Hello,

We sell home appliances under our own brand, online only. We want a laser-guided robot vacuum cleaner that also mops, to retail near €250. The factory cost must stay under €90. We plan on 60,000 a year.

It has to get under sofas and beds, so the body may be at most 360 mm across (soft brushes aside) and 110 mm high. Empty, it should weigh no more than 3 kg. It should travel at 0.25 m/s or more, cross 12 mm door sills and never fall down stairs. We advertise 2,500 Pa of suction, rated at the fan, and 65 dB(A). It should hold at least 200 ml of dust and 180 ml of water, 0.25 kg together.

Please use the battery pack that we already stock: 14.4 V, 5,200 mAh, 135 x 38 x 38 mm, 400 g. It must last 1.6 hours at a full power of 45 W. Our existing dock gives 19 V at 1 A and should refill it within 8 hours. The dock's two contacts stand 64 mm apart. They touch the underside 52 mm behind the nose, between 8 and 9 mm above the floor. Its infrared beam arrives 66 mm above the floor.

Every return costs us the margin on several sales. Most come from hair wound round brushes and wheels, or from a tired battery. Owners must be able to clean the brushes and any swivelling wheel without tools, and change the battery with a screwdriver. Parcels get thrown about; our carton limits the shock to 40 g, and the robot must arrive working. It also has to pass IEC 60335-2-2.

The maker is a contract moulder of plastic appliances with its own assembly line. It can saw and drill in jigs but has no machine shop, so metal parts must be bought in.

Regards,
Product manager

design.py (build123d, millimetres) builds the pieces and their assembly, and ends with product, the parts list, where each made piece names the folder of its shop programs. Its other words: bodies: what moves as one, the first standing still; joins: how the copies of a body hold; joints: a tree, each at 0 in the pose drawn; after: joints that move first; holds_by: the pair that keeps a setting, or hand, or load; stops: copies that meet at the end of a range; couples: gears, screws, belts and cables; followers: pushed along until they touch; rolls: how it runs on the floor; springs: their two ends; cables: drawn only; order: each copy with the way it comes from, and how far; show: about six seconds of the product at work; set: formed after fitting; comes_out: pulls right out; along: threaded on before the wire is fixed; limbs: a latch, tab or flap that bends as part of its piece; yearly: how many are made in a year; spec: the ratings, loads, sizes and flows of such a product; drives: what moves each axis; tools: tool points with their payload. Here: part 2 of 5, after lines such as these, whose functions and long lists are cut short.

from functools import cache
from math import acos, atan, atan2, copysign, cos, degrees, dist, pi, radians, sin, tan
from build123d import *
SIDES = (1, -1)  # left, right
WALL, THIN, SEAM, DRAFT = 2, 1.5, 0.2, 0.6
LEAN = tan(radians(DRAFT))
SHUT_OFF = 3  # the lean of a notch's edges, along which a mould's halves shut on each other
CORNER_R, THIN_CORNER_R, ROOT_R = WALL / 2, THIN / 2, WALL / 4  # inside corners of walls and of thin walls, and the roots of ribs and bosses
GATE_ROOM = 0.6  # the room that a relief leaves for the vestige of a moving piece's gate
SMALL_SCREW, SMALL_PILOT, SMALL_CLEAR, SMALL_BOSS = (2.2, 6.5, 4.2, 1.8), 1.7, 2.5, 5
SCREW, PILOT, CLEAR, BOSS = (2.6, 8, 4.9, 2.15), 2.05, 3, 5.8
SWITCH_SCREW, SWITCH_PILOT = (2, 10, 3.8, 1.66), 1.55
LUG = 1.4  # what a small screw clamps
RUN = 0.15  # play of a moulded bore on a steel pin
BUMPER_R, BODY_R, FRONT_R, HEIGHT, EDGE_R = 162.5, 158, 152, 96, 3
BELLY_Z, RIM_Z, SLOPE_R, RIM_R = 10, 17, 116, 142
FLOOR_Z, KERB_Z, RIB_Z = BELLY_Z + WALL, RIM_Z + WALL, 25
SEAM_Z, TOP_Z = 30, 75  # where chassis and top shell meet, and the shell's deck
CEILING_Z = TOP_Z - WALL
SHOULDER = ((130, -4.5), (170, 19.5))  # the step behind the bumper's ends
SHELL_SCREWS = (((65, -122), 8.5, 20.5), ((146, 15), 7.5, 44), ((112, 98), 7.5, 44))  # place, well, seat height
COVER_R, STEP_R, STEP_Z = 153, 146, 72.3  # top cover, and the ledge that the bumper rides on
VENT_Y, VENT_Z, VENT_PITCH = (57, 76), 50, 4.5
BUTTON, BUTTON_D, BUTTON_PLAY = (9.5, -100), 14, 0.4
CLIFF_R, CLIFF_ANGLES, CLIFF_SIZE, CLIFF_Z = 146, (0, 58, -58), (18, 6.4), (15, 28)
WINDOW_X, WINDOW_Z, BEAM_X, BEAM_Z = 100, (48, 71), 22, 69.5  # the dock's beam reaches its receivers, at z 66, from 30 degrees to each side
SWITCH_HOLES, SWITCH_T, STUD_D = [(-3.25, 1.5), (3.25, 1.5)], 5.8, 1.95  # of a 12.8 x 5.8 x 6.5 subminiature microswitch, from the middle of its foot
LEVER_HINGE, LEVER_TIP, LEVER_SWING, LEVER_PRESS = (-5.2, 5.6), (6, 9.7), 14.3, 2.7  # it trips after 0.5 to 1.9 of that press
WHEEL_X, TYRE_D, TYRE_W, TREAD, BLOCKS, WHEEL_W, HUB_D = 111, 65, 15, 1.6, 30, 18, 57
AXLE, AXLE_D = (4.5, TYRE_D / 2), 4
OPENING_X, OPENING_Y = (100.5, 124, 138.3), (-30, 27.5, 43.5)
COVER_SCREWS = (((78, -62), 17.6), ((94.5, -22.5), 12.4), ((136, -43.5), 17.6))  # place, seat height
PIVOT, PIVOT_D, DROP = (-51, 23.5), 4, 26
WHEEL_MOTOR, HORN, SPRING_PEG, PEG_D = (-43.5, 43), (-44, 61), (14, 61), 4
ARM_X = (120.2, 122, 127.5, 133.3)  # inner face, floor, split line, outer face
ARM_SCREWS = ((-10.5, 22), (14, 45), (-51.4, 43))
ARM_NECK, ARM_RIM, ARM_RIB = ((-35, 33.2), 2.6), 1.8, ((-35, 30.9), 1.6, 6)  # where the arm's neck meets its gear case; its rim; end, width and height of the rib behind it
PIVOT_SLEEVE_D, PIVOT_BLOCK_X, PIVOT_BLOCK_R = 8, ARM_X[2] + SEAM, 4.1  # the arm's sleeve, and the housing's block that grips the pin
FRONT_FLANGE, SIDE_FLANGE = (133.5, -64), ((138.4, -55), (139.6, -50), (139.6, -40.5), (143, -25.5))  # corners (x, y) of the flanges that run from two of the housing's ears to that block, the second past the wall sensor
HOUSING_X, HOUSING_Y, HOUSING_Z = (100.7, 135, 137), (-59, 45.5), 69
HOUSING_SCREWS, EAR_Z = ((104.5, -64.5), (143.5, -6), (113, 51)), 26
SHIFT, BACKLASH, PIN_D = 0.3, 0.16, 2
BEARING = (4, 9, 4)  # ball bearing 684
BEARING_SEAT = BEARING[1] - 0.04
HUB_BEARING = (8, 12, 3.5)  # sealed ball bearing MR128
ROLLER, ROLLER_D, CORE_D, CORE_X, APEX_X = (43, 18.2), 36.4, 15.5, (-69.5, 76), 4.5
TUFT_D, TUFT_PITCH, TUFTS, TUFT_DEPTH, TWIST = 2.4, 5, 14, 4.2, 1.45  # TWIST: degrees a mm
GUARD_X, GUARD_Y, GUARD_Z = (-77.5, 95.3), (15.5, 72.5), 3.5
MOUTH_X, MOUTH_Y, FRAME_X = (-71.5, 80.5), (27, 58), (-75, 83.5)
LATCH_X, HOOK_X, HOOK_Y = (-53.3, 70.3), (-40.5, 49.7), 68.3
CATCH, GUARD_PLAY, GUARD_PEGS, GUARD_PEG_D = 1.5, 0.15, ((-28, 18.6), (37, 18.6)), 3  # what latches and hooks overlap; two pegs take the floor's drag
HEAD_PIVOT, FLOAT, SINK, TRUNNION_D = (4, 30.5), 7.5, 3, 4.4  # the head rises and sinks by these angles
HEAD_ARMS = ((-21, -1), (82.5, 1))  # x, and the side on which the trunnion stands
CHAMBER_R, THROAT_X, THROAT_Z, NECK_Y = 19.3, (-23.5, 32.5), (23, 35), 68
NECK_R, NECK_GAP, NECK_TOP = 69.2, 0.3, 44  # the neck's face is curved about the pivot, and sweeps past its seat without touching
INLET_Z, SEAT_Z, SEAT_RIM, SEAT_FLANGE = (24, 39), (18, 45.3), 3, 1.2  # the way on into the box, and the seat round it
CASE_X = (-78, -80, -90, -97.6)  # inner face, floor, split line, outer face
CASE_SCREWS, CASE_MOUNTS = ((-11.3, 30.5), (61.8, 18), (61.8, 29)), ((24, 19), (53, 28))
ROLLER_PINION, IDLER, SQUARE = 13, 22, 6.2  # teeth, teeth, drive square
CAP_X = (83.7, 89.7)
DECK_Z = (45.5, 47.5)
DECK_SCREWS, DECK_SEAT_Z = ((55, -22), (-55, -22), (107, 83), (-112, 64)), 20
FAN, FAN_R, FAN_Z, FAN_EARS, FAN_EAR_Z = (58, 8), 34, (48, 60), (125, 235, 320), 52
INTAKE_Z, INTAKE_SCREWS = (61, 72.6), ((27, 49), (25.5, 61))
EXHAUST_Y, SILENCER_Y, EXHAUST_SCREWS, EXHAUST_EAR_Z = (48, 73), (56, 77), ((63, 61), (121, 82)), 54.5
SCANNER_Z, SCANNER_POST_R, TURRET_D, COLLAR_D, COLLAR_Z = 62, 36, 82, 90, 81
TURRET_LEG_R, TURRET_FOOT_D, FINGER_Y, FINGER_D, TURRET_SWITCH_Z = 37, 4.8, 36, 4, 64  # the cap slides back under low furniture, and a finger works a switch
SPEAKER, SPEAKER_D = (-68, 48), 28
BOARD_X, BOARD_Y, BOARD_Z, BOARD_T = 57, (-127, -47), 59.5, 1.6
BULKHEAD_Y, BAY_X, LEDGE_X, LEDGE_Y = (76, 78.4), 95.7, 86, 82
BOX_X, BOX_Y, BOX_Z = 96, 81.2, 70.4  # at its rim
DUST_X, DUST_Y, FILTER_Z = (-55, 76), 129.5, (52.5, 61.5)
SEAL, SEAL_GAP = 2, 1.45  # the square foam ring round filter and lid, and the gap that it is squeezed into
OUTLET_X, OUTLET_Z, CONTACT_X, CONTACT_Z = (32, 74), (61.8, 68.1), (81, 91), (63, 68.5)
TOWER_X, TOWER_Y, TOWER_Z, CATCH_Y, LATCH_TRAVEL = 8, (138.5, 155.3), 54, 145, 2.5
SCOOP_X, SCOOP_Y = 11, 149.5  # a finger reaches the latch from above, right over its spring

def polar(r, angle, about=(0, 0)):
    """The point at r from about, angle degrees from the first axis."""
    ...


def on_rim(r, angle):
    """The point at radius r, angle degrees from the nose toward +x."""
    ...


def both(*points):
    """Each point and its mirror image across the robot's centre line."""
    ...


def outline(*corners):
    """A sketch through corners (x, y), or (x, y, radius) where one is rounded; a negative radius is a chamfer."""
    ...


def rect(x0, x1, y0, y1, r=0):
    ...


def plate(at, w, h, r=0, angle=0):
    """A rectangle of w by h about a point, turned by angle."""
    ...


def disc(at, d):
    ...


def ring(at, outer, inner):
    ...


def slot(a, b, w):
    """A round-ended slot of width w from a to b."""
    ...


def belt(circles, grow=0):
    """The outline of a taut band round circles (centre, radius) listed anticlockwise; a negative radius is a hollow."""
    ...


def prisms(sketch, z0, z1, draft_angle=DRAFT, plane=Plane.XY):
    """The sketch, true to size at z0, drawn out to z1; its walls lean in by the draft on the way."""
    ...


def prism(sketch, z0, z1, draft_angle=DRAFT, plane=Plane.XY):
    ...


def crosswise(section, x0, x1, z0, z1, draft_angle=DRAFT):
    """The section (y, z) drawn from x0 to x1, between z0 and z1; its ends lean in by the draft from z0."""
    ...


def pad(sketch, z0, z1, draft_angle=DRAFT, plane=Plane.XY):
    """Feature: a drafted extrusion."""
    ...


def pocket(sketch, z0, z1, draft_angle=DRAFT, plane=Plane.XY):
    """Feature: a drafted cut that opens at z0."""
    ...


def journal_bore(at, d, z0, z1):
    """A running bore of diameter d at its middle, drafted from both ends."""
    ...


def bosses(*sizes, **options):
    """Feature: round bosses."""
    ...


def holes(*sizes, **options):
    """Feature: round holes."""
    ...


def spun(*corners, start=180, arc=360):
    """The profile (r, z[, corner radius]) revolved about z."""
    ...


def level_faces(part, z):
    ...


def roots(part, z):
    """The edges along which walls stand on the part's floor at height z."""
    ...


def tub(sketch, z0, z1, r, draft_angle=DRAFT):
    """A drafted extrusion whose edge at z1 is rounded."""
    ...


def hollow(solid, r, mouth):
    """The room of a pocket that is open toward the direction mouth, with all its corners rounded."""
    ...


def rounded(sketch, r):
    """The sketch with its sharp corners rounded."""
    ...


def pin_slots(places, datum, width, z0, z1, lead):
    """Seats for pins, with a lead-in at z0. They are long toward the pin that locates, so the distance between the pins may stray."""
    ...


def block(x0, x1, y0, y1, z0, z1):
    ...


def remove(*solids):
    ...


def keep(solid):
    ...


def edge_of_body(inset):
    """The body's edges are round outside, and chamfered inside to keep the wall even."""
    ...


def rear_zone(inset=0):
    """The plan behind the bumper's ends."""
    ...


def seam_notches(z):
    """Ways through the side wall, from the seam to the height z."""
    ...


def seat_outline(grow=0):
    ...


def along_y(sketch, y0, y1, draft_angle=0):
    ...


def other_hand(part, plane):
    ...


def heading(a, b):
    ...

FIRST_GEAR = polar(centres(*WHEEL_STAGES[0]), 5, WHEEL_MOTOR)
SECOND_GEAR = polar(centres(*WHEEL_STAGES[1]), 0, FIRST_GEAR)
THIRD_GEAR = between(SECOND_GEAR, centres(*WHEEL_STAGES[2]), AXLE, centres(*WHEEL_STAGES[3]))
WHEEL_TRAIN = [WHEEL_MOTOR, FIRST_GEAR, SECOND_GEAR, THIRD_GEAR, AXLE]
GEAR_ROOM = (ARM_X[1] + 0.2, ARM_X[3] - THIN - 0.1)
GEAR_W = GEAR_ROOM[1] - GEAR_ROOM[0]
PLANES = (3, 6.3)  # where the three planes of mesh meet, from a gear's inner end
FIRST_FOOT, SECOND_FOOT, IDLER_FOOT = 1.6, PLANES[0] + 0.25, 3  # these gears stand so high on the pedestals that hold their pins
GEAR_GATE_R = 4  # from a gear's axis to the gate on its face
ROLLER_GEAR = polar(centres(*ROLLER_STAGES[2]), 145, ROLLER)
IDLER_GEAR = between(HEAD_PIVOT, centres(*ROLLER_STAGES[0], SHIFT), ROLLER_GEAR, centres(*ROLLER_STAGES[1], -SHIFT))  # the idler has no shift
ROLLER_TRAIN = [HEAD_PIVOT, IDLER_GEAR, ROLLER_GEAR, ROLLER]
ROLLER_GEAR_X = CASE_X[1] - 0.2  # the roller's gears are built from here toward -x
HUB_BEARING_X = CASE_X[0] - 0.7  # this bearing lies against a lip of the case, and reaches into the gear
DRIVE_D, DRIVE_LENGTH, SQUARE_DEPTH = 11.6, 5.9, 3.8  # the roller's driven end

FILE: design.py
# ---------------------------------------------------------------- wheel modules: sketched in (y, z) and drawn along x, for the left side
MOTOR_SCREWS = [(WHEEL_MOTOR[0], WHEEL_MOTOR[1] + way * 8.5) for way in (1, -1)]
SHIELD_R, SHIELD_RIM_X, SLEEVE_X = 26, 121.1, 106
PIN_END, SHORT_PIN, LONG_PIN, CASE_PIN = 133.1, 12, 14, 16
PIN_GRIP, PIN_SEAT = PIN_D - 0.02, PIN_D + 0.04  # the gear pins are pressed 2.6 or more into their case (1% of strain); one locates its lid, and the others lie in slots of it


def swung(point, angle):
    """Where a point of the arm lies once the wheel has dropped by that angle."""
    return polar(dist(PIVOT, point), heading(PIVOT, point) - angle, PIVOT)


def gear_case_outline(grow=0):
    return belt([(MOTOR_SCREWS[0], 5.4), (MOTOR_SCREWS[1], 5.4), ((-20, 20), -12), (AXLE, 12.8), (THIRD_GEAR, 13.7)], grow)


def arm_lugs():
    return [slot(p, polar(3.2, a, p), 5) for p, a in zip(ARM_SCREWS, (20, 225, 0))]


def gate_relief(at):
    """The ring in which the vestige of a gear's gate runs round."""
    return ring(at, 2 * GEAR_GATE_R + 2.2, 2 * GEAR_GATE_R - 2.2)


def arm_neck(grow=0):
    """The tray that ties the pivot's sleeve to the gear case."""
    return belt([(PIVOT, PIVOT_SLEEVE_D / 2), ARM_NECK, (ARM_SCREWS[2], SMALL_BOSS / 2)], grow)


PIVOT_BORE = PIVOT_D + 0.1  # drilled after moulding, so that the arm keeps the wheel square


@cache
def arm_blank():
    inner, floor, split, _ = ARM_X
    seat = inner - 8.2  # the inner bearing's inner face
    rib_end, rib_w, rib_h = ARM_RIB
    neck_room = arm_neck(-ARM_RIM) - [gear_case_outline(), disc(PIVOT, PIVOT_SLEEVE_D), arm_lugs()[2]]
    plan = [gear_case_outline(0.2), belt([(HORN, 4), ((WHEEL_MOTOR[0] - 2, WHEEL_MOTOR[1]), 9), (PIVOT, 4.2), (FIRST_GEAR, 10)])]
    with BuildPart() as walls:
        pad(plate(SECOND_GEAR, 120, 80), floor - 0.5, floor, 0)
        pad(gear_case_outline(), floor, split)
        bosses([HORN], PEG_D + 0.2, floor, HOUSING_X[2] + 3.5, 0.5)
        fillet(roots(walls.part, floor), ROOT_R)
        pad([*arm_lugs(), arm_neck()], floor, split)
        remove(tub(rounded(neck_room.faces().sort_by(SortBy.AREA)[-1], THIN_CORNER_R), split, floor, ROOT_R))
        keep(prism(disc(AXLE, 2 * SHIELD_R - 5) + plan, inner, BODY_R, 0))
    with BuildPart() as arm:
        add(Pos(*AXLE) * spun((0, inner), (SHIELD_R, inner), (SHIELD_R, SHIELD_RIM_X), (SHIELD_R - 2.2, floor), (0, floor), start=90))  # the hub's hair shield
        bosses([AXLE], 13.2, inner, seat)
        fillet(roots(arm.part, inner), CORNER_R)
        pad(plan, inner, floor, 0)
        add(walls.part)
        remove(tub(gear_case_outline(-THIN), split, floor, THIN_CORNER_R))
        bosses([PIVOT], PIVOT_SLEEVE_D, inner, SLEEVE_X)
        pad(slot(PIVOT, rib_end, rib_w), inner, inner - rib_h)
        pad(ring(AXLE, 2 * SHIELD_R - 0.4, 2 * SHIELD_R - 3.4), inner, inner - 2.8)
        bosses([THIRD_GEAR], 5, inner, PIN_END - LONG_PIN - 1)
        remove(*journal_bore(PIVOT, PIVOT_BORE - 0.4, SLEEVE_X, split))
        holes([AXLE], BEARING_SEAT, seat, seat + BEARING[2], 0.3)
        holes([AXLE], BEARING_SEAT, floor, floor - BEARING[2], 0.3)
        holes([AXLE], 7.4, seat, floor)
        pocket(gate_relief(FIRST_GEAR), floor, GEAR_ROOM[0] - GATE_ROOM, 20)
        for at, foot in ((FIRST_GEAR, FIRST_FOOT), (SECOND_GEAR, SECOND_FOOT)):
            bosses([at], 4.3, floor, GEAR_ROOM[0] + foot - 0.1)
            holes([at], PIN_GRIP, GEAR_ROOM[0] + foot - 0.1, PIN_END - SHORT_PIN, 0.3)
        holes([THIRD_GEAR], PIN_GRIP, floor, PIN_END - LONG_PIN, 0.3)
        holes([WHEEL_MOTOR], 6.5, inner, floor, 0.3)
        holes(MOTOR_SCREWS, 3.2, inner, floor)
        holes(ARM_SCREWS, SMALL_PILOT, split, floor - 0.2, 0.3)
    return arm.part


def make_left_arm():
    with BuildPart() as arm:
        add(arm_blank())
        holes([PIVOT], PIVOT_BORE, SLEEVE_X, ARM_X[2])
    return arm.part


def make_right_arm():
    return other_hand(make_left_arm(), Plane.XY)


@cache
def make_left_arm_lid():
    _, _, split, outer = ARM_X
    with BuildPart() as lid:
        pad(gear_case_outline(-0.05), split, outer)
        pad(arm_lugs(), split, split + LUG, 0)
        remove(tub(gear_case_outline(-THIN), split, outer - THIN, THIN_CORNER_R))
        bosses(WHEEL_TRAIN[1:4], 5, outer, outer + 1, 0)
        bosses([WHEEL_MOTOR], 3.2, outer - 1, GEAR_ROOM[0] + PLANES[0] + 0.25)  # keeps the pinion on its shaft
        pocket(gate_relief(THIRD_GEAR), outer - THIN, GEAR_ROOM[1] + GATE_ROOM, 20)
        holes([THIRD_GEAR], PIN_SEAT, outer - THIN, PIN_END + 0.15, 0.4)
        remove(*pin_slots([FIRST_GEAR], THIRD_GEAR, PIN_SEAT, outer - THIN, PIN_END + 0.15, 0.4), *pin_slots([SECOND_GEAR], THIRD_GEAR, PIN_D + RUN, outer - THIN, PIN_END + 0.15, 0.4))
        holes(ARM_SCREWS, SMALL_CLEAR, split, split + LUG)
    return lid.part


def make_right_arm_lid():
    return other_hand(make_left_arm_lid(), Plane.XY)


def housing_outline(inset=0, foot=KERB_Z):
    (front, rear), top = HOUSING_Y, HOUSING_Z - inset
    return outline((front + inset, foot), (rear - inset, foot), (rear - inset, top, 27 - inset), (front + inset, top, 9 - inset))


def housing_room():
    return tub(housing_outline(1.7, 0), *HOUSING_X[:2], THIN_CORNER_R)


def housing_foot():
    """The room under the housing, and under its shelf."""
    mouth, _, outside = HOUSING_X
    return prism(rect(-70, 57, -20, KERB_Z), mouth, outside, -DRAFT) + block(-70, 57, -20, KERB_Z + 1.3, outside, 150)


def housing_ears():
    """Front, side and rear; each has draft, and its full thickness at the screw. The first two run on as flanges, which keep the pivot's corner square."""
    (front_x, front), (side_x, side), (rear_x, rear), (mouth, inside, _) = *HOUSING_SCREWS, HOUSING_X

    def ear(y0, y1, root, x, end):
        return prism(rect(y0, y1, EAR_Z - (x - root) * LEAN, EAR_Z + WALL + (x - root) * LEAN), root, end)

    def within(*corners):
        return prism(outline(*corners), 0, HOUSING_Z, 0, Plane(Plane.YZ.location.inverse()))

    (front_end, _), (_, side_end), (side_w, _) = FRONT_FLANGE, SIDE_FLANGE[0], SIDE_FLANGE[-1]
    front_plan = within((0, 0), (0, front - 3.6), (front_x + 3.8, front - 3.6), FRONT_FLANGE, (front_end, 0))
    side_plan = within((0, 0), (0, side_end), *SIDE_FLANGE, (side_w, side - 4, CORNER_R), polar(BODY_R - side_w, DRAFT, (side_w, side - 4)), (BODY_R, 0))
    return [ear(front - 3.6, HOUSING_Y[0] + 1, mouth, front_x, front_end) & front_plan, ear(side_end, side + 4, inside + 1, side_x, side_x + 3.8) & side_plan,
            ear(HOUSING_Y[1] - 1.2, rear + 3.6, mouth, rear_x, rear_x + 3.8)]


def pivot_block():
    """It grips the pivot pin, and two webs beside a pocket join it to the front wall."""
    (y, z), r, front, inside = PIVOT, PIVOT_BLOCK_R, HOUSING_Y[0], HOUSING_X[1]
    section = outline((front + 1, KERB_Z - 1), (y + r, KERB_Z - 1, -3.5), (y + r, z + r, r), (front + 1, z + r))
    cored = prism(rect(front + 2.1, y - r + SEAM, z - r + WALL, z + r - WALL, ROOT_R), PIVOT_BLOCK_X, inside)
    return prism(section, inside + 1, PIVOT_BLOCK_X) - [housing_foot(), cored]


SWITCH_TURN = heading(PIVOT, swung(HORN, DROP))
DROP_SWITCH = Pos(*swung(HORN, DROP)) * Rot(0, 0, SWITCH_TURN) * Pos(-LEVER_TIP[0], -LEVER_TIP[1] - PEG_D / 2 + LEVER_PRESS)
STUDS, STUD_TOP, STUD_HEAD = [tuple((DROP_SWITCH * Pos(*p)).position)[:2] for p in SWITCH_HOLES], HOUSING_X[2] + SWITCH_T, (3.6, 0.95)


@cache
def wheel_housing():
    """Up to the heads of the two studs, which are staked over the drop switch."""
    mouth, inside, outside = HOUSING_X
    stop = (ARM_SCREWS[1][0], ARM_SCREWS[1][1] + 4.6)
    with BuildPart() as braces:
        pad(plate(stop, 70, 50), inside + 0.2, inside, 0)
        pad([slot(stop, (stop[0] + 10, HOUSING_Z - 1.6), 1.8), slot(stop, (40.5, stop[1] + 5), 1.8)], inside, ARM_X[1] + 0.8)
        fillet(roots(braces.part, inside), ROOT_R)
        keep(prism(housing_outline(1.2), mouth, outside))
    with BuildPart() as housing:
        pad(housing_outline(), mouth, outside)
        fillet(level_faces(housing.part, outside).edges().sort_by(Axis.Y)[1:], THIN_CORNER_R + THIN)
        remove(housing_room())
        add(housing_ears())
        fillet(housing.edges(Select.NEW).filter_by(lambda edge: edge.length > 20), ROOT_R)
        pocket(rect(COVER_SCREWS[2][0][1] - 3, COVER_SCREWS[2][0][1] + 3, 0, 25.6), outside + 1, inside - 1, 0)
        pad(rect(-28, 26, KERB_Z + 0.4, KERB_Z + 2.2), inside + 1, OPENING_X[2] + 1.6, 0)
        bosses([SPRING_PEG], PEG_D + 0.2, inside + 1, ARM_X[0] + 1.2)
        fillet(housing.edges(Select.NEW), ROOT_R)
        # The upper stop bears the robot's weight: two ribs brace it against the roof and the rear wall
        add(braces.part)
        bosses([stop], 4.4, inside + 1, ARM_X[1] + 0.6)
        add(pivot_block())
        bosses(STUDS, STUD_D, inside + 1, STUD_TOP, 0)
        with BuildSketch(Plane.XY.offset(inside - 1)):
            SlotArc(Edge.make_three_point_arc(*[swung(HORN, a) for a in (-1, DROP / 2, DROP - 0.35)]), PEG_D + 0.45)
        extrude(amount=WALL + 2, mode=Mode.SUBTRACT)
        holes([PIVOT], PIVOT_D - 0.06, PIVOT_BLOCK_X, outside + 1, 0.4)
        remove(*ear_holes())
    return housing.part


def make_left_wheel_housing():
    with BuildPart() as housing:
        add(wheel_housing())
        bosses(STUDS, STUD_HEAD[0], STUD_TOP, STUD_TOP + STUD_HEAD[1], 0)
    return housing.part


def ear_holes(below=EAR_Z - 0.5):
    return [Solid.make_cylinder(CLEAR / 2, EAR_Z + WALL + 0.05 - below, Plane((y, below, x), z_dir=(0, 1, 0))) for x, y in HOUSING_SCREWS]


def make_right_wheel_housing():
    return other_hand(make_left_wheel_housing(), Plane.XY)


def pivot_pin_profile():
    r, length = PIVOT_D / 2, HOUSING_X[2] - SLEEVE_X
    return [(0, -1.4), (3.2, -1.4), (3.5, -1.1), (3.5, 0), (r, 0), (r, length - 0.5), (r - 0.5, length), (0, length)]


def make_pivot_pin():
    with BuildPart() as pin:
        add(spun(*pivot_pin_profile()))
    return pin.part


HUB_X = (WHEEL_X - WHEEL_W / 2 - 0.2, WHEEL_X + WHEEL_W / 2 - 0.2)
AXLE_X = HUB_X[0] + 1.4  # under the axle's head


def axle_profile():
    r, step, end = AXLE_D / 2, ARM_X[1] - AXLE_X, GEAR_ROOM[0] + PLANES[1] - 0.2 - AXLE_X
    return [(0, -1.4), (3.2, -1.4), (3.5, -1.1), (3.5, 0), (r, 0), (r, step - 0.5), (r - 0.25, step), (r - 0.25, end - 0.4), (r - 0.6, end), (0, end)]


def make_axle():
    with BuildPart() as axle:
        add(spun(*axle_profile()))
    return axle.part


TYRE_BED = [(HUB_D / 2 + 0.1, -TYRE_W / 2), (HUB_D / 2 - 0.1, HUB_X[1] - WHEEL_X - 0.6)]  # (r, z) of the hub's rim


@cache
def make_wheel_hub():
    """Built from the wheel's middle plane, open toward the arm."""
    inner, outer, r = HUB_X[0] - WHEEL_X, HUB_X[1] - WHEEL_X, HUB_D / 2
    nose = ARM_X[0] - 8.2 - WHEEL_X
    with BuildSketch() as between_spokes:
        add(ring((0, 0), HUB_D - 3.8, 9.2))
        with PolarLocations(r / 2, 5):
            Rectangle(r, 1.3, mode=Mode.SUBTRACT)
    with BuildPart() as hub:
        add(spun((0, inner), (r + 0.8, inner, -0.6), (r + 0.8, -TYRE_W / 2), *TYRE_BED, (r - 0.5, outer), (r - 1.8, outer), (r - 1.9, nose - 1), (0, nose - 1)))
        remove(*[tub(rounded(room, CORNER_R), nose - 1, inner + WALL, THIN_CORNER_R) for room in between_spokes.faces()])
        bosses([(0, 0)], 9.2, nose - 1, nose - 0.6)
        bosses([(0, 0)], 5.4, nose - 1, nose, 0)
        holes([(0, 0)], 7.3, inner, AXLE_X - WHEEL_X)
        holes([(0, 0)], AXLE_D - 0.06, AXLE_X - WHEEL_X, nose, 0.3)
    return hub.part


def tread_row(phase):
    tip, root, pitch = TYRE_D / 2, TYRE_D / 2 - TREAD, 360 / BLOCKS
    tooth = ((root, -0.33), (tip, -0.24), (tip, 0.24), (root, 0.33))
    return outline(*[polar(r, (k + phase + share) * pitch) for k in range(BLOCKS) for r, share in tooth])


def make_tyre():
    """Moulded onto the hub, in a grade that bonds to it."""
    with BuildPart() as tyre:
        pad(tread_row(0), 0, TYRE_W / 2)
        pad(tread_row(0.5), 0, -TYRE_W / 2)
        remove(spun((0, TYRE_BED[0][1]), *TYRE_BED, (0, TYRE_BED[1][1])))
    return tyre.part


# ---------------------------------------------------------------- brush head
def case_outline(inset=0):
    i = inset
    return outline((31.3 + i, 5 + i, 4 - i), (59 - i, 5 + i, 2.5 - i), (59 - i, 33 - 0.7 * i, 6 - i), (38, 39.9 - i, 10), (-8.5 + i, 44 - i, 10 - i),
                   (-8.5 + i, 17.5 + i, 10 - i), (20, 12.8 + i, 20), (31.3 + i, 12.8 + i, 0.5 + i))


def case_lugs():
    return [slot(p, polar(3.2, a, p), 5) for p, a in zip(CASE_SCREWS, (0, 180, 180))]


ROLLER_MOTOR_SCREWS = [(HEAD_PIVOT[0], HEAD_PIVOT[1] + way * 8) for way in (1, -1)]
ROLLER_PIN_END = CASE_X[0] - 0.9 - LONG_PIN
CASE_TAB = rect(58, 61.3, BELLY_Z + 0.2, FLOOR_Z - 0.2)


def make_gear_case():
    """Sketched in (y, z) and drawn along x."""
    inner, floor, split, _ = CASE_X
    with BuildPart() as case:
        pad(case_outline(), split, inner)
        pad(case_lugs(), split, split + 7)
        pad(CASE_TAB, split, floor)
        pocket(case_outline(THIN), split, floor)
        bosses([ROLLER], 14.6, floor, HUB_BEARING_X - HUB_BEARING[2])
        bosses([IDLER_GEAR], 4.6, floor, ROLLER_GEAR_X - IDLER_FOOT + 0.1)
        bosses([ROLLER_GEAR], 4.8, inner, ROLLER_PIN_END + CASE_PIN + 1)
        holes([ROLLER], HUB_BEARING[1] - 0.04, HUB_BEARING_X - HUB_BEARING[2], HUB_BEARING_X, 0.3)
        holes([ROLLER], HUB_BEARING[1] - 1.2, HUB_BEARING_X, inner)
        holes([HEAD_PIVOT], 10.1, inner, floor, 0.3)
        holes(ROLLER_MOTOR_SCREWS, 2.7, inner, floor)
        holes(CASE_MOUNTS, SMALL_CLEAR, inner, floor)
        holes([IDLER_GEAR], PIN_GRIP, ROLLER_GEAR_X - IDLER_FOOT + 0.1, ROLLER_PIN_END + LONG_PIN, 0.3)
        holes([ROLLER_GEAR], PIN_GRIP, floor, ROLLER_PIN_END + CASE_PIN, 0.3)
        holes(CASE_SCREWS, SMALL_PILOT, split, split + 7, 0.3)
    return case.part


CASE_BEARING_X = ROLLER_GEAR_X - GEAR_W - 1.2


def make_gear_case_lid():
    _, _, split, outer = CASE_X
    with BuildPart() as lid:
        pad(case_outline(), split, outer)
        pad(case_lugs(), split, split - LUG, 0)
        pad(CASE_TAB, split, -96)
        pocket(case_outline(THIN), split, outer + THIN)
        bosses([ROLLER], 13.4, outer + 1, CASE_BEARING_X)
        bosses(ROLLER_TRAIN[1:3], 4.8, outer + 1, ROLLER_GEAR_X - GEAR_W - 0.2)
        bosses([HEAD_PIVOT], 3.6, outer + 1, ROLLER_GEAR_X - GEAR_W - 0.55)  # keeps the pinion on its shaft
        fillet(roots(lid.part, outer + THIN), THIN_CORNER_R)
        holes([ROLLER], BEARING_SEAT, CASE_BEARING_X, CASE_BEARING_X - BEARING[2], 1.1)
        holes([ROLLER], 7.7, CASE_BEARING_X, outer + THIN, draft_angle=2)
        holes([ROLLER_GEAR], PIN_SEAT, ROLLER_GEAR_X - GEAR_W - 0.2, ROLLER_PIN_END - 0.15, 0.5)
        remove(*pin_slots([IDLER_GEAR], ROLLER_GEAR, PIN_SEAT, ROLLER_GEAR_X - GEAR_W - 0.2, ROLLER_PIN_END - 0.15, 0.4))
        holes(CASE_SCREWS, SMALL_CLEAR, split, split - LUG)
    return lid.part


def arch(r, foot):
    """The section (y, z) of a vault over the roller."""
    y, z = ROLLER
    return belt([((y, z), r), ((y, z - 60), r + 60 * LEAN)]) & rect(0, 90, foot, 60)


def throat():
    return along_y(rect(*THROAT_X, *THROAT_Z, 3), HEAD_PIVOT[0] + NECK_R + 0.01, ROLLER[0] + 5, DRAFT)[0]


def swept_by_neck(grow=0):
    return prism(disc(HEAD_PIVOT, 2 * (NECK_R + grow)), -60, 60, 0, Plane.YZ)


HEAD_STOP_Y = (17, 27)
LATCH_Y, LATCH_TOP, LATCH_T = (14, 20.5), 22.3, 1  # the guard's U-shaped springs; opened by the whole catch, they are strained 1.3%
LEDGE_EDGE, HOOK_EDGE = LATCH_Y[0] - GUARD_PLAY, HOOK_Y + 0.7 + GUARD_PLAY  # the housing's edges, over which latches and hooks reach


def trunnions():
    return [prism(disc(HEAD_PIVOT, TRUNNION_D), x, x + side * 5, 0, Plane.YZ) for x, side in HEAD_ARMS]


def head_arms(section):
    return [crosswise(section, x - 1.6, x + 1.6, FLOOR_Z, 40) for x, _ in HEAD_ARMS]

def make_brush_housing():
    (x0, x1), (y, z), top, wall = FRAME_X, ROLLER, FLOOR_Z + WALL, 1.8
    neck, shield = (THROAT_X[0] - 2.6, THROAT_X[1] + 2.6), NECK_Y + 2
    stop = [(v, FLOOR_Z + (v - HEAD_PIVOT[0]) * tan(radians(SINK))) for v in HEAD_STOP_Y]
    flange = rect(*GUARD_X, GUARD_Y[0], HEAD_PIVOT[0] + NECK_R, 1) + [rect(x - 10.5, x + 10.5, 9.5, 17) for x in LATCH_X] - rect(THROAT_X[0] - 6.5, THROAT_X[1] + 6.5, NECK_Y, GUARD_Y[1] + 1)
    with BuildPart() as housing:
        pad(rect(x0 - 5, GUARD_X[1] + 5, 0, 80), FLOOR_Z, top, 0)
        add(crosswise(arch(CHAMBER_R + wall, FLOOR_Z), x0, x1, FLOOR_Z, 50))
        pad(rect(x1 - 1, GUARD_X[1], y - 9, y + 9), top, z + 8.2)
        fillet(housing.edges(Select.NEW).group_by(Axis.Z)[-1], THIN_CORNER_R)
        fillet(roots(housing.part, top), THIN_CORNER_R)
        keep(prism(flange, FLOOR_Z, 50, 0))
        pad(outline(*stop, *[(v, top + 0.8) for v in HEAD_STOP_Y[::-1]]), GUARD_X[1] - 2, GUARD_X[1] + 2.2, 0, Plane.YZ)  # the lower stop
        # The neck, with a shield that keeps the seat's window covered as the head sinks
        add(crosswise(outline((y, FLOOR_Z), (80, FLOOR_Z), (80, NECK_TOP), (shield + 0.1, NECK_TOP), (shield, THROAT_Z[1] + 2.2, CORNER_R), (y, THROAT_Z[1] + 2.2)), *neck, FLOOR_Z, 50) & swept_by_neck())
        fillet(housing.edges(Select.NEW).filter_by(lambda edge: top < edge.center().Z < THROAT_Z[1] + 2 and edge.center().Y < NECK_Y - 1), ROOT_R)
        for at in CASE_MOUNTS:
            pad(rect(CASE_X[0], x0 + 1, at[0] - 2.7, at[0] + 2.7), FLOOR_Z, at[1] + 2.7, 0)
        py, pz = HEAD_PIVOT
        add(head_arms(outline((py - 3.5, pz - 3, 3), (16, FLOOR_Z + 0.5), (32.3, FLOOR_Z + 0.5), (32, pz + 3.5), (py - 3.4, pz + 3.5, 3))))
        fillet(housing.edges(Select.NEW).filter_by(lambda edge: edge.center().Z > top + 2 and edge.center().X < 0), ROOT_R)
        add(trunnions())
        remove(hollow(crosswise(arch(CHAMBER_R, 0), x0 + wall, x1 - wall, FLOOR_Z - 1, 50), THIN_CORNER_R, (0, 0, -1)))
        pocket(arch(6.3, 0), x0 - 4, x1 + 1, 0, Plane.YZ)
        cap_room = prism(rect(CAP_X[0] - 0.2, CAP_X[1] + SQUARE_DEPTH + 0.25, y - 7.2, y + 7.2), FLOOR_Z - 1, z + 6.35)
        remove(cap_room.fillet(CORNER_R, level_faces(cap_room, z + 6.35).edges().filter_by(Axis.X)))
        remove(tub(rect(THROAT_X[0] - 0.8, THROAT_X[1] + 0.8, y + CHAMBER_R + wall, NECK_Y + 1, CORNER_R), FLOOR_Z - 1, THROAT_Z[0] - WALL, THIN_CORNER_R))
        remove(throat())
        pocket([rect(x - 8.2, x + 8.2, LEDGE_EDGE, LATCH_Y[1] + GUARD_PLAY) for x in LATCH_X] + [rect(x - 9, x + 9, HOOK_Y - 2.7, HOOK_EDGE) for x in HOOK_X], FLOOR_Z - 1, top + 0.01, 0)
        holes(GUARD_PEGS, GUARD_PEG_D + 2 * GUARD_PLAY, FLOOR_Z, top, 0.4)
        holes(CASE_MOUNTS, SMALL_PILOT, CASE_X[0], x0 + WALL + 0.5, 0.3, plane=Plane.YZ)
    return housing.part


def guard_relief():
    """Where the guard's hidden rear wall is lowered: to clear the seat as the head rises, and to swing on its hooks."""
    return prism(rect(THROAT_X[0] - 6.5, THROAT_X[1] + 6.5, NECK_Y, GUARD_Y[1] + 1), 8.6, FLOOR_Z + 1, -SHUT_OFF) + block(GUARD_X[0] - 1, GUARD_X[1] + 1, HOOK_EDGE, GUARD_Y[1] + 2, FLOOR_Z - 0.8, FLOOR_Z + 1)


CATCH_Z, HOOK_W = FLOOR_Z + WALL + 0.03, 17.1  # the undersides of the barbs, and a hook's width at the guard's face


def hook_windows():
    """The ways under the hooks' barbs."""
    front, tip, foot = HOOK_Y + 0.6, HOOK_EDGE + CATCH, 6
    section = outline((front, foot), (tip + (CATCH_Z - foot) * tan(radians(SHUT_OFF)), foot), (tip, CATCH_Z), (front, CATCH_Z))
    return [crosswise(section, x - HOOK_W / 2, x + HOOK_W / 2, foot, LATCH_TOP, SHUT_OFF) for x in HOOK_X]


def make_guard():
    (x0, x1), (m0, m1), y, catch = FRAME_X, MOUTH_Y, ROLLER[0], CATCH_Z
    (front, rear), top, t, barb, tip = LATCH_Y, LATCH_TOP, LATCH_T, LEDGE_EDGE - CATCH, HOOK_EDGE + CATCH
    frame = outline((22, FLOOR_Z - 1), (22, BELLY_Z), (24.1, BELLY_Z, ROOT_R), (24.5, GUARD_Z, 1), (62, GUARD_Z), (65, 7), (71.8, 7, 0.6), (72.2, FLOOR_Z - 1))
    hump = outline((30.6, FLOOR_Z - 1), (31.6, 6, 3), (57, 6, 2), (58.5, FLOOR_Z - 1))
    spring = outline((rear, BELLY_Z + 1), (rear - 0.1, top, 3.1), (front + 0.1, top, 3.1), (front + 0.05, catch + 2.9), (barb, catch + 0.4), (barb, catch), (front, catch), (front, BELLY_Z + 0.4),
                     (front + t + 0.05, BELLY_Z + 0.4), (front + t + 0.15, top - t, 2.05), (rear - t - 0.15, top - t, 2.05), (rear - t - 0.05, BELLY_Z + 1))
    hook = outline((HOOK_Y - 0.9, 8), (HOOK_Y + 0.6, 8), (HOOK_Y + 0.6 + (catch - 6) * LEAN, catch), (tip, catch), (tip, catch + 0.9),
                   (HOOK_Y + 0.4, catch + 2.2), (HOOK_Y - 0.8, catch + 2.2))
    mouth = outline((m0, GUARD_Z - 1), (m1, GUARD_Z - 1), (m1, 6), (y + 17.8, FLOOR_Z + 0.1), (y - 17.6, FLOOR_Z + 0.1), (m0, 6))
    with BuildPart() as guard:
        pad(rect(*GUARD_X, *GUARD_Y, 1), FLOOR_Z, BELLY_Z)
        add([crosswise(frame, x0, x1, FLOOR_Z, 0), crosswise(hump, *GUARD_X, FLOOR_Z, 0)])
        remove(crosswise(mouth, *MOUTH_X, FLOOR_Z + 1, 0))
        rooms = [rect(x0 + WALL, x1 - WALL, 63.5, 70.6), rect(CAP_X[1] + WALL, GUARD_X[1] - THIN, 34, 55), rect(GUARD_X[0] + THIN, MOUTH_X[0] - THIN, 34, 55),
                 *[rect(x1 - 1, CAP_X[1] - 0.6, *ys) for ys in ((34, y - 1), (y + 1, 55))]]
        remove(*[hollow(room, ROOT_R, (0, 0, 1)) for room in prisms(rooms, FLOOR_Z, 8.6)])
        remove(guard_relief())
        pad(outline((m0 - 1, GUARD_Z), (m1 + 1, GUARD_Z), (m1 + 1, 6.2), (m0 - 1, 6.2)), APEX_X - 0.9, APEX_X + 0.9, 0, Plane.YZ)
        pad([outline((APEX_X - 4.5, m0 - 0.5), (APEX_X + 4.5, m0 - 0.5), (APEX_X + 3, m0 + 1.2), (APEX_X - 3, m0 + 1.2)),
             *[outline((x, m0 - 0.5), (x - way * 11, m0 - 0.5), (x - way * 9, m0 + 1.4), (x, m0 + 1.4)) for x, way in ((MOUTH_X[0] - 0.5, -1), (MOUTH_X[1] + 0.5, 1))]], GUARD_Z, GUARD_Z + 1.4, 0)
        pad(rect(CAP_X[1] + 0.2, CAP_X[1] + 1.7, y - 5.5, y + 5.5), FLOOR_Z - 1, 16)  # keeps the roller on its drive
        holes([(x, v) for x in (x0 + 1.4, x1 - 1.4) for v in (51.5, 55.5, 59.5)], 1, GUARD_Z, GUARD_Z + 0.6)
        # It is hooked in at the rear and swung up, until two pegs enter the housing and two sprung latches click over it
        add([Pos(*p, FLOOR_Z) * spun((0, 0), (GUARD_PEG_D / 2, 0), (GUARD_PEG_D / 2, WALL + 0.6, -0.6), (0, WALL + 0.6)) for p in GUARD_PEGS])
        pocket([rect(x - 8.4, x + 8.4, front, rear - t - 0.05) for x in LATCH_X], BELLY_Z - 1, FLOOR_Z + 1, 0)
        remove(*hook_windows())
        pocket([outline((x + way * 8.2, HOOK_Y - 2), (x + way * 8.2, HOOK_Y + 0.8), (x - way * 8.2, HOOK_Y + 0.8), (x - way * 8.2, HOOK_Y + 0.2)) for x, way in zip(HOOK_X, (-1, 1))], 7, 7.4, 0)
        for x in LATCH_X:
            add(crosswise(spring, x - 7.3, x + 7.3, BELLY_Z, top + 1, SHUT_OFF))
            pocket([rect(x - 7.4, x - 3.2, 12, front), rect(x + 3.2, x + 7.4, 12, front)], catch - 1, catch + 3.5, 0)
            pad(rect(x - 7.3, x + 7.3, 8.6, front + 0.5, 0.4) - rect(x - 3.3, x + 3.3, 11.4, front), BELLY_Z + 0.4, FLOOR_Z - 0.3, 0)
        add([crosswise(hook, x - HOOK_W / 2, x + HOOK_W / 2, 6, top, SHUT_OFF) for x in HOOK_X])
    return guard.part


LIP_Z = 1.1  # as drawn the head stands on unbent bristles and blades; its weight bends them 0.8, until the lip slides on the floor
LIP_SECTION = [(58, GUARD_Z), (57.6, LIP_Z), (58.4, LIP_Z), (62, GUARD_Z - 0.8), (62, GUARD_Z)]


def make_guard_lip():
    with BuildPart() as lip:
        pad(outline(*LIP_SECTION), *MOUTH_X, 0, Plane.YZ)
    return lip.part


def make_neck_seat():
    """Pushed into the bulkhead from the bay until its flange bears. Its hollow face covers the neck's opening over the head's whole float; suction draws air inward through the gap."""
    (x0, x1), (z0, z1), rear = THROAT_X, SEAT_Z, BULKHEAD_Y[1] + SEAT_FLANGE + 0.1
    flange = outline(*[(BULKHEAD_Y[1] - (z - FLOOR_Z) * LEAN + out, z) for out, z in ((0, 0), (SEAT_FLANGE, 0), (SEAT_FLANGE, 60), (0, 60))])
    with BuildPart() as seat:
        add(along_y(seat_outline(), BULKHEAD_Y[1] + 0.2, NECK_Y, DRAFT))
        add(along_y(seat_outline(WALL), BULKHEAD_Y[0], rear)[0] & prism(flange, -60, 60, 0, Plane.YZ))
        remove(swept_by_neck(NECK_GAP), *along_y(rect(x0, x1, *INLET_Z, 3), rear, NECK_Y, DRAFT),
               *along_y([rect(x0, x1, z0 + THIN, INLET_Z[0] - WALL, 0.5), rect(x0, x1, INLET_Z[1] + WALL, z1 - THIN, 0.5)], rear, HEAD_PIVOT[0] + NECK_R + THIN, DRAFT))
    return seat.part


# The roller is built along z from the apex of its V; its x is the robot's y
BLADE_ANGLES, BLADE_PEGS = (270, 90), range(6, 70, 10)


def tuft_places():
    """(z, angle) of each tuft: two rows that wind away from the apex."""
    return [(way * along, row + TWIST * along) for row in (0, 180) for way in SIDES for along in (3.5 + TUFT_PITCH * k for k in range(TUFTS))]


def tuft_frame(z, angle):
    return Plane((*polar(CORE_D / 2, angle), z), z_dir=(*polar(1, angle), 0))


CORE_ENDS, DRILL_POINT = (CORE_X[0] - APEX_X, CORE_X[1] - APEX_X), 0.3  # a drill's point is so long, in diameters
SPIGOT, KEY, KEY_PLACE = (4, 7), (2, 3), polar(4.4, 50)  # diameter and depth of the holes for the ends, and for the peg that drives the core


def core_holes():
    """Frame, diameter and depth of each blind hole: for the tufts, the blades' pegs and the two ends."""
    pegs = [(way * along, row + TWIST * along) for row in BLADE_ANGLES for way in SIDES for along in BLADE_PEGS]
    start, end = CORE_ENDS
    return [*[(tuft_frame(*place), TUFT_D, TUFT_DEPTH) for place in tuft_places() + pegs],
            (Plane((0, 0, start), z_dir=(0, 0, -1)), *SPIGOT), (Plane((0, 0, end)), *SPIGOT), (Plane((*KEY_PLACE, start), z_dir=(0, 0, -1)), *KEY)]


def make_roller_core():
    """Solid rod, so that each tuft is stapled against a floor."""
    with BuildPart() as core:
        bosses([(0, 0)], CORE_D, *CORE_ENDS, 0)
        remove(*[frame.location * spun((0, 1), (d / 2, 1), (d / 2, -depth), (0, -depth - DRILL_POINT * d)) for frame, d, depth in core_holes()])
    return core.part


def make_tuft():
    """A tuft of nylon bristles; z = 0 is the core's surface."""
    root, tip, r = 0.3 - TUFT_DEPTH, (ROLLER_D - CORE_D) / 2 - 0.05, TUFT_D / 2 + 0.03
    with BuildPart() as tuft:
        add(spun((0, root), (r, root), (r, tip), (0, tip)))
    return tuft.part


BLADE_HALF, BLADE_NOTCH = 70, (1.8, 10.8)
BLADE_TURN = TWIST * BLADE_HALF / 2  # from the apex to the middle of its twist


def make_roller_blade():
    """Stands on the x axis at the middle of its twist; a row of pegs sets its helix on the core and keeps the glue from peeling."""
    r, tip, notch = CORE_D / 2 + 0.03, ROLLER_D / 2 - 0.03, BLADE_NOTCH
    section = outline((r - 1, -1.8), (r + 0.7, -1.8), (r + 1, -0.6), (tip, -0.45), (tip, 0.45), (r + 1, 0.6), (r + 0.7, 1.8), (r - 1, 1.8)) - disc((0, 0), 2 * r)
    half = Solid.extrude_linear_with_rotation(section.face(), (0, 0, 0), (0, 0, BLADE_HALF), TWIST * BLADE_HALF)
    ribs = [Solid.make_cylinder(0.95, 7, tuft_frame(z, TWIST * z).offset(2.4)) for z in range(26, 68, 5)]
    r, root = TUFT_D / 2 + 0.03, 0.4 - TUFT_DEPTH
    pegs = [tuft_frame(z, TWIST * z).location * spun((0, root), (r, root, -0.3), (r, 0.4), (0, 0.4)) for z in BLADE_PEGS]
    apex = Rot(0, 0, -BLADE_TURN)
    half = apex * half.fuse(*ribs, *pegs)
    with BuildPart() as blade:
        add([half, half.mirror(Plane.XY)])
        remove(apex * block(notch[1], 20, -5, 5, -notch[0], notch[0]))
    return blade.part


def spigot(d, depth):
    """(r, z) of a pin that is glued into a hole of that size, from its tip to its root at z = 0."""
    return [(0, 0.5 - depth), (d / 2 - 0.4, 0.5 - depth), (d / 2 - 0.09, 1 - depth), (d / 2 - 0.03, 0)]


def make_roller_end():
    end = CORE_ENDS[1]
    shoulder = CAP_X[0] + 0.6 - APEX_X - end
    with BuildPart() as plug:
        add(Pos(0, 0, end) * spun(*spigot(*SPIGOT), (5.6, 0), (5.5, 2.2), (2.5, 2.4), (2.4, shoulder), (2.02, shoulder), (2.02, shoulder + 3.7), (1.7, shoulder + 4), (0, shoulder + 4)))
    return plug.part


def make_roller_drive():
    """Takes the gear's square, and turns the core by a peg beside its spigot."""
    start = CORE_ENDS[0]
    with BuildPart() as socket:
        bosses([(0, 0)], DRIVE_D, start, start - DRIVE_LENGTH)
        add([Pos(*at, start) * Rot(180, 0, 0) * spun(*spigot(*size), (0, 0)) for at, size in (((0, 0), SPIGOT), (KEY_PLACE, KEY))])
        pocket(plate((0, 0), SQUARE + 0.15, SQUARE + 0.15, 1.3), start - DRIVE_LENGTH, start - DRIVE_LENGTH + SQUARE_DEPTH + 0.2, 1)
        pocket(plate((0, 0), SQUARE + 0.95, SQUARE + 0.95, 1.7), start - DRIVE_LENGTH, start - DRIVE_LENGTH + 0.5, 45)
    return socket.part


def make_bearing_cap():
    """Built along z from its open face."""
    length = CAP_X[1] - CAP_X[0]
    with BuildPart() as cap:
        pad(plate((0, 0), 14, 2 * (ROLLER[1] - FLOOR_Z), 2), 0, length)
        holes([(0, 0)], BEARING_SEAT, 0, 0.6 + BEARING[2], 0.4)
        holes([(0, 0)], 7.2, 0, length - 1)
    return cap.part


# ---------------------------------------------------------------- inner deck and air ducts
SCANNER_POSTS = [polar(SCANNER_POST_R, a) for a in (52, 128, 225, 315)]  # 4 clear of the fan on its grommets
TURRET_SWITCH = Pos(LEVER_TIP[0], FINGER_Y + FINGER_D / 2 + LEVER_TIP[1] + 0.06, TURRET_SWITCH_Z) * Rot(0, 0, 180)
TURRET_SWITCH_PEG, TURRET_SWITCH_BOSS = [tuple((TURRET_SWITCH * Pos(*p)).position)[:2] for p in SWITCH_HOLES]
FAN_SCREWS = [polar(FAN_R + 5, a, FAN) for a in FAN_EARS]
WIRE_HOLE = (-14, -17)
WIRE_FORKS = (((-88, 28, 60), 4.2), ((-86, -10, 62), 4.2), ((10, 5, 55), 2.4))  # where a long lead lies, and the width of its fork


def make_inner_deck():
    under, top = DECK_Z
    rear, wing = BULKHEAD_Y[0] - 0.2, SILENCER_Y[0] - 0.2  # the wheel modules lift out ahead of its wings
    notch = [(THROAT_X[1] + 4, rear), (THROAT_X[1] + 4, 66.6, 1), (THROAT_X[0] - 4, 66.6, 1), (THROAT_X[0] - 4, rear)]  # the neck's shield rises through it, and its edge stops the head
    plan = outline((-78, -30.5, 3), (78, -30.5, 3), (78, -21), (97.6, -21, 2), (97.6, 47), (100.2, 47), (100.2, wing), (144.2, wing, 2), (134, 77.5), (125, 88, 3),
                   (99.5, 90, 3), (99.5, rear), *notch, (-120, rear, 4), (-120, wing, 4), (-97.6, wing), (-97.6, -21, 2), (-78, -21))
    cradles = [x + side * 3 for x, side in HEAD_ARMS]
    with BuildPart() as deck:
        pad(plan, under, top, 0)
        bosses(DECK_SCREWS, 10.4, under, DECK_SEAT_Z)
        pad([plate((x, HEAD_PIVOT[0]), 2.6, TRUNNION_D) for x in cradles], under, HEAD_PIVOT[1] + TRUNNION_D / 2 + SEAM)
        bosses(SCANNER_POSTS + list(INTAKE_SCREWS), BOSS, top, INTAKE_Z[0])
        bosses(SCANNER_POSTS, BOSS - 0.3, INTAKE_Z[0], SCANNER_Z, 0)
        bosses(FAN_SCREWS, BOSS + 0.6, top, FAN_EAR_Z)
        bosses(EXHAUST_SCREWS, BOSS, top, EXHAUST_EAR_Z)
        pad([disc(TURRET_SWITCH_BOSS, SMALL_BOSS), disc(TURRET_SWITCH_PEG, 3.6), slot(TURRET_SWITCH_PEG, TURRET_SWITCH_BOSS, 1.8)], top, TURRET_SWITCH_Z)
        bosses([TURRET_SWITCH_PEG], STUD_D, TURRET_SWITCH_Z, TURRET_SWITCH_Z + 3)
        holes([TURRET_SWITCH_BOSS], SWITCH_PILOT, TURRET_SWITCH_Z, top + 6, 0.3, 0.5)
        pad(ring(SPEAKER, SPEAKER_D + 3.2, SPEAKER_D - 3), top - 0.5, top + 5)
        fillet(deck.edges(Select.NEW), CORNER_R)
        for (x, y, z), width in WIRE_FORKS:
            pad([plate((x + side * (width + THIN) / 2, y), THIN, 3) for side in SIDES], top, z + 4)
        holes([SPEAKER], SPEAKER_D + 0.1, top + 5, top + 2.5, 0.4)
        holes(DECK_SCREWS, 6.8, top, DECK_SEAT_Z + WALL, draft_angle=DRAFT)
        holes(DECK_SCREWS, CLEAR, DECK_SEAT_Z, top)
        holes([FAN], 28, top, under)
        holes([SPEAKER], SPEAKER_D - 6, top, under)
        holes([WIRE_HOLE], 12, top, under, 0.5)
        holes(SCANNER_POSTS, PILOT, SCANNER_Z, top + 2, 0.3, 0.5)
        holes(INTAKE_SCREWS, PILOT, INTAKE_Z[0], top + 2, 0.3, 0.5)
        holes(FAN_SCREWS, PILOT, FAN_EAR_Z, under, 0.3)
        holes(EXHAUST_SCREWS, PILOT, EXHAUST_EAR_Z, top - 0.8, 0.3)
    return deck.part


INTAKE_END, INTAKE_MOUTH = BULKHEAD_Y[0] - 1.5, (INTAKE_Z[0] + THIN, 69.1)  # a gasket with this opening lies between it and the bulkhead


def intake_plan(grow, end):
    (x0, x1), (x, y), r = OUTLET_X, FAN, 15 + grow
    return outline((x0 - grow, end), (x - r, y - r, r - 1), (x + r, y - r, r - 1), (x1 + grow, end))


def intake_room(end=INTAKE_END):
    z0, z1 = INTAKE_Z[0] + THIN, INTAKE_Z[1] - THIN
    section = outline(*[(INTAKE_END - depth, z + way * depth * tan(radians(0.5))) for depth, z, way in ((-10, z0, 1), (-10, z1, -1), (90, z1, -1), (90, z0, 1))])
    return hollow(prism(intake_plan(0, end), z0 - 1, z1 + 1, 0) & prism(section, 0, 99, 0, Plane.YZ), THIN_CORNER_R, (0, 1, 0))


def make_intake_duct():
    z0, z1 = INTAKE_Z
    with BuildPart() as duct:
        pad(intake_plan(THIN + 0.1, INTAKE_END), z0, z1)
        fillet(level_faces(duct.part, z1).edges().sort_by(Axis.Y)[:-1], THIN_CORNER_R + THIN)
        pad([slot(p, (p[0] + 9, p[1]), 7) for p in INTAKE_SCREWS], z0, z0 + THIN, 0)
        remove(intake_room(INTAKE_END + 1))
        holes([FAN], 25, z0, z0 + 4)
        holes(INTAKE_SCREWS, CLEAR, z0, z0 + THIN)
    return duct.part


NOZZLE = (FAN[0] + 12, FAN[0] + FAN_R, FAN_Z[0] + 0.3, FAN_Z[1] - 1.2)  # the fan's outlet: x0, x1, z0, z1


def exhaust_mouths():
    """The fan's way in, and the way out through the silencer to the vent."""
    y0, (front, rear), floor = EXHAUST_Y[0], SILENCER_Y, DECK_Z[1]
    return [prism(rect(NOZZLE[0] - 0.3, NOZZLE[1] + 0.3, y0 - 30, y0 + 3), floor - 1, NOZZLE[3] + 0.2),
            hollow(prism(rect(101, 180, front + THIN, rear - THIN), floor - 1, 67), THIN_CORNER_R, (0, 0, -1))]


def exhaust_body():
    """The duct as one solid; the faces that its two mouths open in lean further than the others."""
    (y0, y1), (front, rear), floor = EXHAUST_Y, SILENCER_Y, DECK_Z[1]
    inlet = prism(rect(NOZZLE[0] - 2, 100.2, y0 - 1, y1), floor, INTAKE_Z[0] - 0.3) & prism(rect(0, 200, y0 - 0.6, 200), floor, TOP_Z, SHUT_OFF)
    outlet = prism(rect(99.5, 150, front, rear), floor, 67 + THIN) & prism(outline((0, 2 * front - rear), (154, 2 * front - rear), (124, 2 * rear - front), (0, 2 * rear - front)), floor, TOP_Z, SHUT_OFF)
    return inlet + outlet


def exhaust_ears():
    return [slot(at, foot, 7) for at, foot in zip(EXHAUST_SCREWS, ((69, 61), (121, 76)))]


def make_exhaust_duct():
    (y0, y1), front, floor, low = EXHAUST_Y, SILENCER_Y[0], DECK_Z[1], INTAKE_Z[0] - 0.3
    room = outline((NOZZLE[0] - 0.5, y0 + THIN), (98.7, y0 + THIN), (98.7, front + THIN), (105, front + THIN), (105, y1 - THIN), (NOZZLE[0] - 0.5, y1 - THIN))
    with BuildPart() as duct:
        add(exhaust_body())
        pad(exhaust_ears(), EXHAUST_EAR_Z, EXHAUST_EAR_Z + THIN, 0)
        remove(tub(rounded(room, CORNER_R), floor - 1, low - THIN, THIN_CORNER_R))
        remove(*exhaust_mouths())
        holes(EXHAUST_SCREWS, CLEAR, EXHAUST_EAR_Z, EXHAUST_EAR_Z + THIN)
    return duct.part


# Die-cut foam, each drawn as thick as it is cut: outline, hole, thickness
INLET, OUTLET, DUCT, DUST = [(x1 - x0, z1 - z0) for (x0, x1), (z0, z1) in ((THROAT_X, INLET_Z), (OUTLET_X, OUTLET_Z), (OUTLET_X, INTAKE_MOUTH), (DUST_X, (BOX_Y + WALL, DUST_Y)))]
FOAM = {
    "inlet": ((INLET[0] + 10, INLET[1] + 10, 6), (*INLET, 3), 3),
    "outlet": ((OUTLET[0] + 10, OUTLET[1] + 9, 4), (*OUTLET, 1.5), 5),
    "duct": ((DUCT[0] + 7, DUCT[1] + 7, 3), (*DUCT, 1.5), 3),
    "box": ((*[v + 2 * (SEAL - SEAL_GAP) for v in DUST], 3 + SEAL - SEAL_GAP), (*[v - 2 * SEAL_GAP for v in DUST], 3 - SEAL_GAP), SEAL),
    "fan": ((33, 33, 16), (25, 25, 12), 1.5),
    "wadding": ((22, 17, 2), None, 8),
    "battery": ((110, 24, 3), None, 3),
}


def foam(kind):
    outer, hole, thickness = FOAM[kind]
    with BuildPart() as cut:
        with BuildSketch():
            RectangleRounded(*outer)
            if hole:
                RectangleRounded(*hole, mode=Mode.SUBTRACT)
        extrude(amount=thickness)
    return cut.part


def make_inlet_gasket():
    return foam("inlet")


def make_outlet_gasket():
    return foam("outlet")


def make_duct_gasket():
    return foam("duct")


def make_box_seal():
    return foam("box")


def make_fan_gasket():
    return foam("fan")


def make_wadding():
    return foam("wadding")


def make_battery_pad():
    return foam("battery")


# ---------------------------------------------------------------- top shell, cover and turret
TURRET_LEGS = [polar(TURRET_LEG_R, a) for a in (45, 135, 225, 315)]
RING_Z = COLLAR_Z - WALL - RUN  # the top of the ring that keeps the cap on the collar
COVER_PEG_D = 4.8


def crown(inset=0):
    """The top shell as one solid; set in, it is the room inside."""
    def side(r, z):
        return r - inset - (z - SEAM_Z) * LEAN, z

    foot, top, ledge = SEAM_Z - bool(inset), TOP_Z - inset, STEP_Z - inset
    front = spun((0, foot), side(FRONT_R, foot), (*side(FRONT_R, ledge), CORNER_R if inset else 0), (STEP_R - inset, ledge), (STEP_R - inset - 0.1, top), (0, top), start=90)
    rear = spun((0, foot), side(BODY_R, foot), (*side(BODY_R, top), edge_of_body(inset)), (0, top), start=270)
    zone = prism(rear_zone(inset), SEAM_Z - 2, TOP_Z + 1)
    return (front - zone) + (rear & zone)


def shell_notches():
    """Ways through the skirt: for the box, the dock's beam and what the seam holds."""
    box = prism(rect(-BAY_X - 1.1, BAY_X + 1.1, 110, 200), SEAM_Z - 1, CEILING_Z - 0.1)
    beam = prism(rect(0.4 - BEAM_X, BEAM_X - 0.4, -200, -145), BEAM_Z, SEAM_Z - 1, -SHUT_OFF)
    return [box, beam, *seam_notches(SEAM_Z + 4.3)]


def scoop():
    return rect(-SCOOP_X, SCOOP_X, SCOOP_Y, 200, 3)


def vent_slots():
    return [rect(*VENT_Y, VENT_Z + k * VENT_PITCH, VENT_Z + k * VENT_PITCH + 2.6, 1.2) for k in range(4)]


def make_top_shell():
    towers = [(p, z + WALL) for at, _, z in SHELL_SCREWS for p in both(at)]
    with BuildPart() as shell:
        add(crown() - crown(WALL))
        # Of the four upright edges of each shoulder, the middle two are inside corners
        shoulders = shell.edges().filter_by(lambda edge: 0 < edge.center().Y < SHOULDER[1][1] and edge.bounding_box().size.Z > 30)
        fillet(shoulders.sort_by(lambda edge: abs(edge.center().X))[2:6], CORNER_R)
        add([prism(disc(p, 7.8), TOP_Z - 1, z) for p, z in towers])
        fillet(shell.edges(Select.NEW), ROOT_R)
        bosses([(0, 0)], COLLAR_D, TOP_Z - 1, COLLAR_Z)
        fillet(shell.edges(Select.NEW), ROOT_R)
        remove(*shell_notches())
        # Posts that hold the cliff sensors and their windows down; the one at the nose also parts the dock's two beams
        pad([plate(on_rim(141, a), WALL, 9, 0, a) + plate(on_rim(139, a), 6.5, WALL, 0, a) for a in CLIFF_ANGLES], TOP_Z - 1, CLIFF_Z[1] + 2.95)
        for side in SIDES:
            pocket(vent_slots(), side * 170, side * 132, 0, Plane.YZ)
        remove(tub(disc((0, 0), COLLAR_D - 2 * WALL), CEILING_Z - 1, COLLAR_Z - WALL, ROOT_R))
        holes([(0, 0)], 61, COLLAR_Z, CEILING_Z)
        pocket([slot((x, y + 0.1), (x, y + LEVER_PRESS - 0.1), TURRET_FOOT_D + 0.3) for x, y in TURRET_LEGS], COLLAR_Z, CEILING_Z, 0)
        holes(both(BUTTON), BUTTON_D + 2 * BUTTON_PLAY, TOP_Z, CEILING_Z)
        pocket([rect(-6.5, 6.5, CATCH_Y - 6, CATCH_Y + SEAM), scoop()], CEILING_Z - 1, TOP_Z + 1, 0)
        for p, z in towers:
            add(Pos(*p) * spun((0, TOP_Z), (COVER_PEG_D / 2, TOP_Z), (COVER_PEG_D / 2 - 0.4, z + 9), (0, z + 9)), mode=Mode.SUBTRACT)
            holes([p], PILOT, z, z + 7.4, 0.3)
    return shell.part


def make_top_cover():
    top, reach = TOP_Z + WALL, (COVER_PEG_D - 0.4 - THIN) / 2
    with BuildPart() as cover:
        add(spun((0, TOP_Z), (COVER_R, TOP_Z), (COVER_R, TOP_Z + 0.7), (COVER_R - 2, top, 3), (0, top), start=90))
        # The turret's collar centres it on its adhesive film; six flat pegs keep it from turning, and are free toward the centre
        pad([Pos(*p) * Rot(0, 0, heading((0, 0), p)) * slot((0, -reach), (0, reach), THIN) for at, _, _ in SHELL_SCREWS for p in both(at)], TOP_Z, TOP_Z - 5)
        for face, other in ((top, TOP_Z), (TOP_Z, top)):
            holes([(0, 0)], COLLAR_D + 0.5, face, other, 0.5)
        pocket(scoop(), TOP_Z, top, 0)
        holes(both(BUTTON), BUTTON_D + 2 * BUTTON_PLAY, top, TOP_Z, 0.4)
    return cover.part


def make_turret_cap():
    r, roof = TURRET_D / 2, HEIGHT - WALL
    with BuildPart() as cap:
        add(spun((0, roof), (r - WALL, roof, -0.5), (r - WALL + 0.05, HEIGHT - 5), (r, HEIGHT - 5), (r - 0.1, HEIGHT, 2.5), (0, HEIGHT), start=45))
        pad([slot((x - 1.4, y), (x + 1.4, y), 5.3) for x, y in TURRET_LEGS], roof + 0.5, COLLAR_Z)
        bosses(TURRET_LEGS, TURRET_FOOT_D, COLLAR_Z, RING_Z)
        holes(TURRET_LEGS, SMALL_PILOT, RING_Z, roof - 2, 0.3, 0.5)
    return cap.part


def make_turret_ring():
    """Screwed to the cap's feet under the collar; its finger lies on the switch's lever, whose spring sends the cap forward again."""
    with BuildPart() as retainer:
        pad(ring((0, 0), 2 * TURRET_LEG_R + 5.6, 65), RING_Z, RING_Z - LUG, 0)
        add(Pos(0, FINGER_Y) * spun((0, RING_Z - 1), (FINGER_D / 2 + 0.1, RING_Z - 1), (FINGER_D / 2 - 0.02, TURRET_SWITCH_Z + 0.8, -0.8), (0, TURRET_SWITCH_Z + 0.8)))
        holes(TURRET_LEGS, SMALL_CLEAR, RING_Z, RING_Z - LUG)
    return retainer.part


KEY_Z, KEY_TRAVEL = BOARD_Z + BOARD_T + 13, 0.3  # top of the tactile switches, and their stroke


BUTTON_FOOT = CEILING_Z - BUTTON_PLAY - 1.2
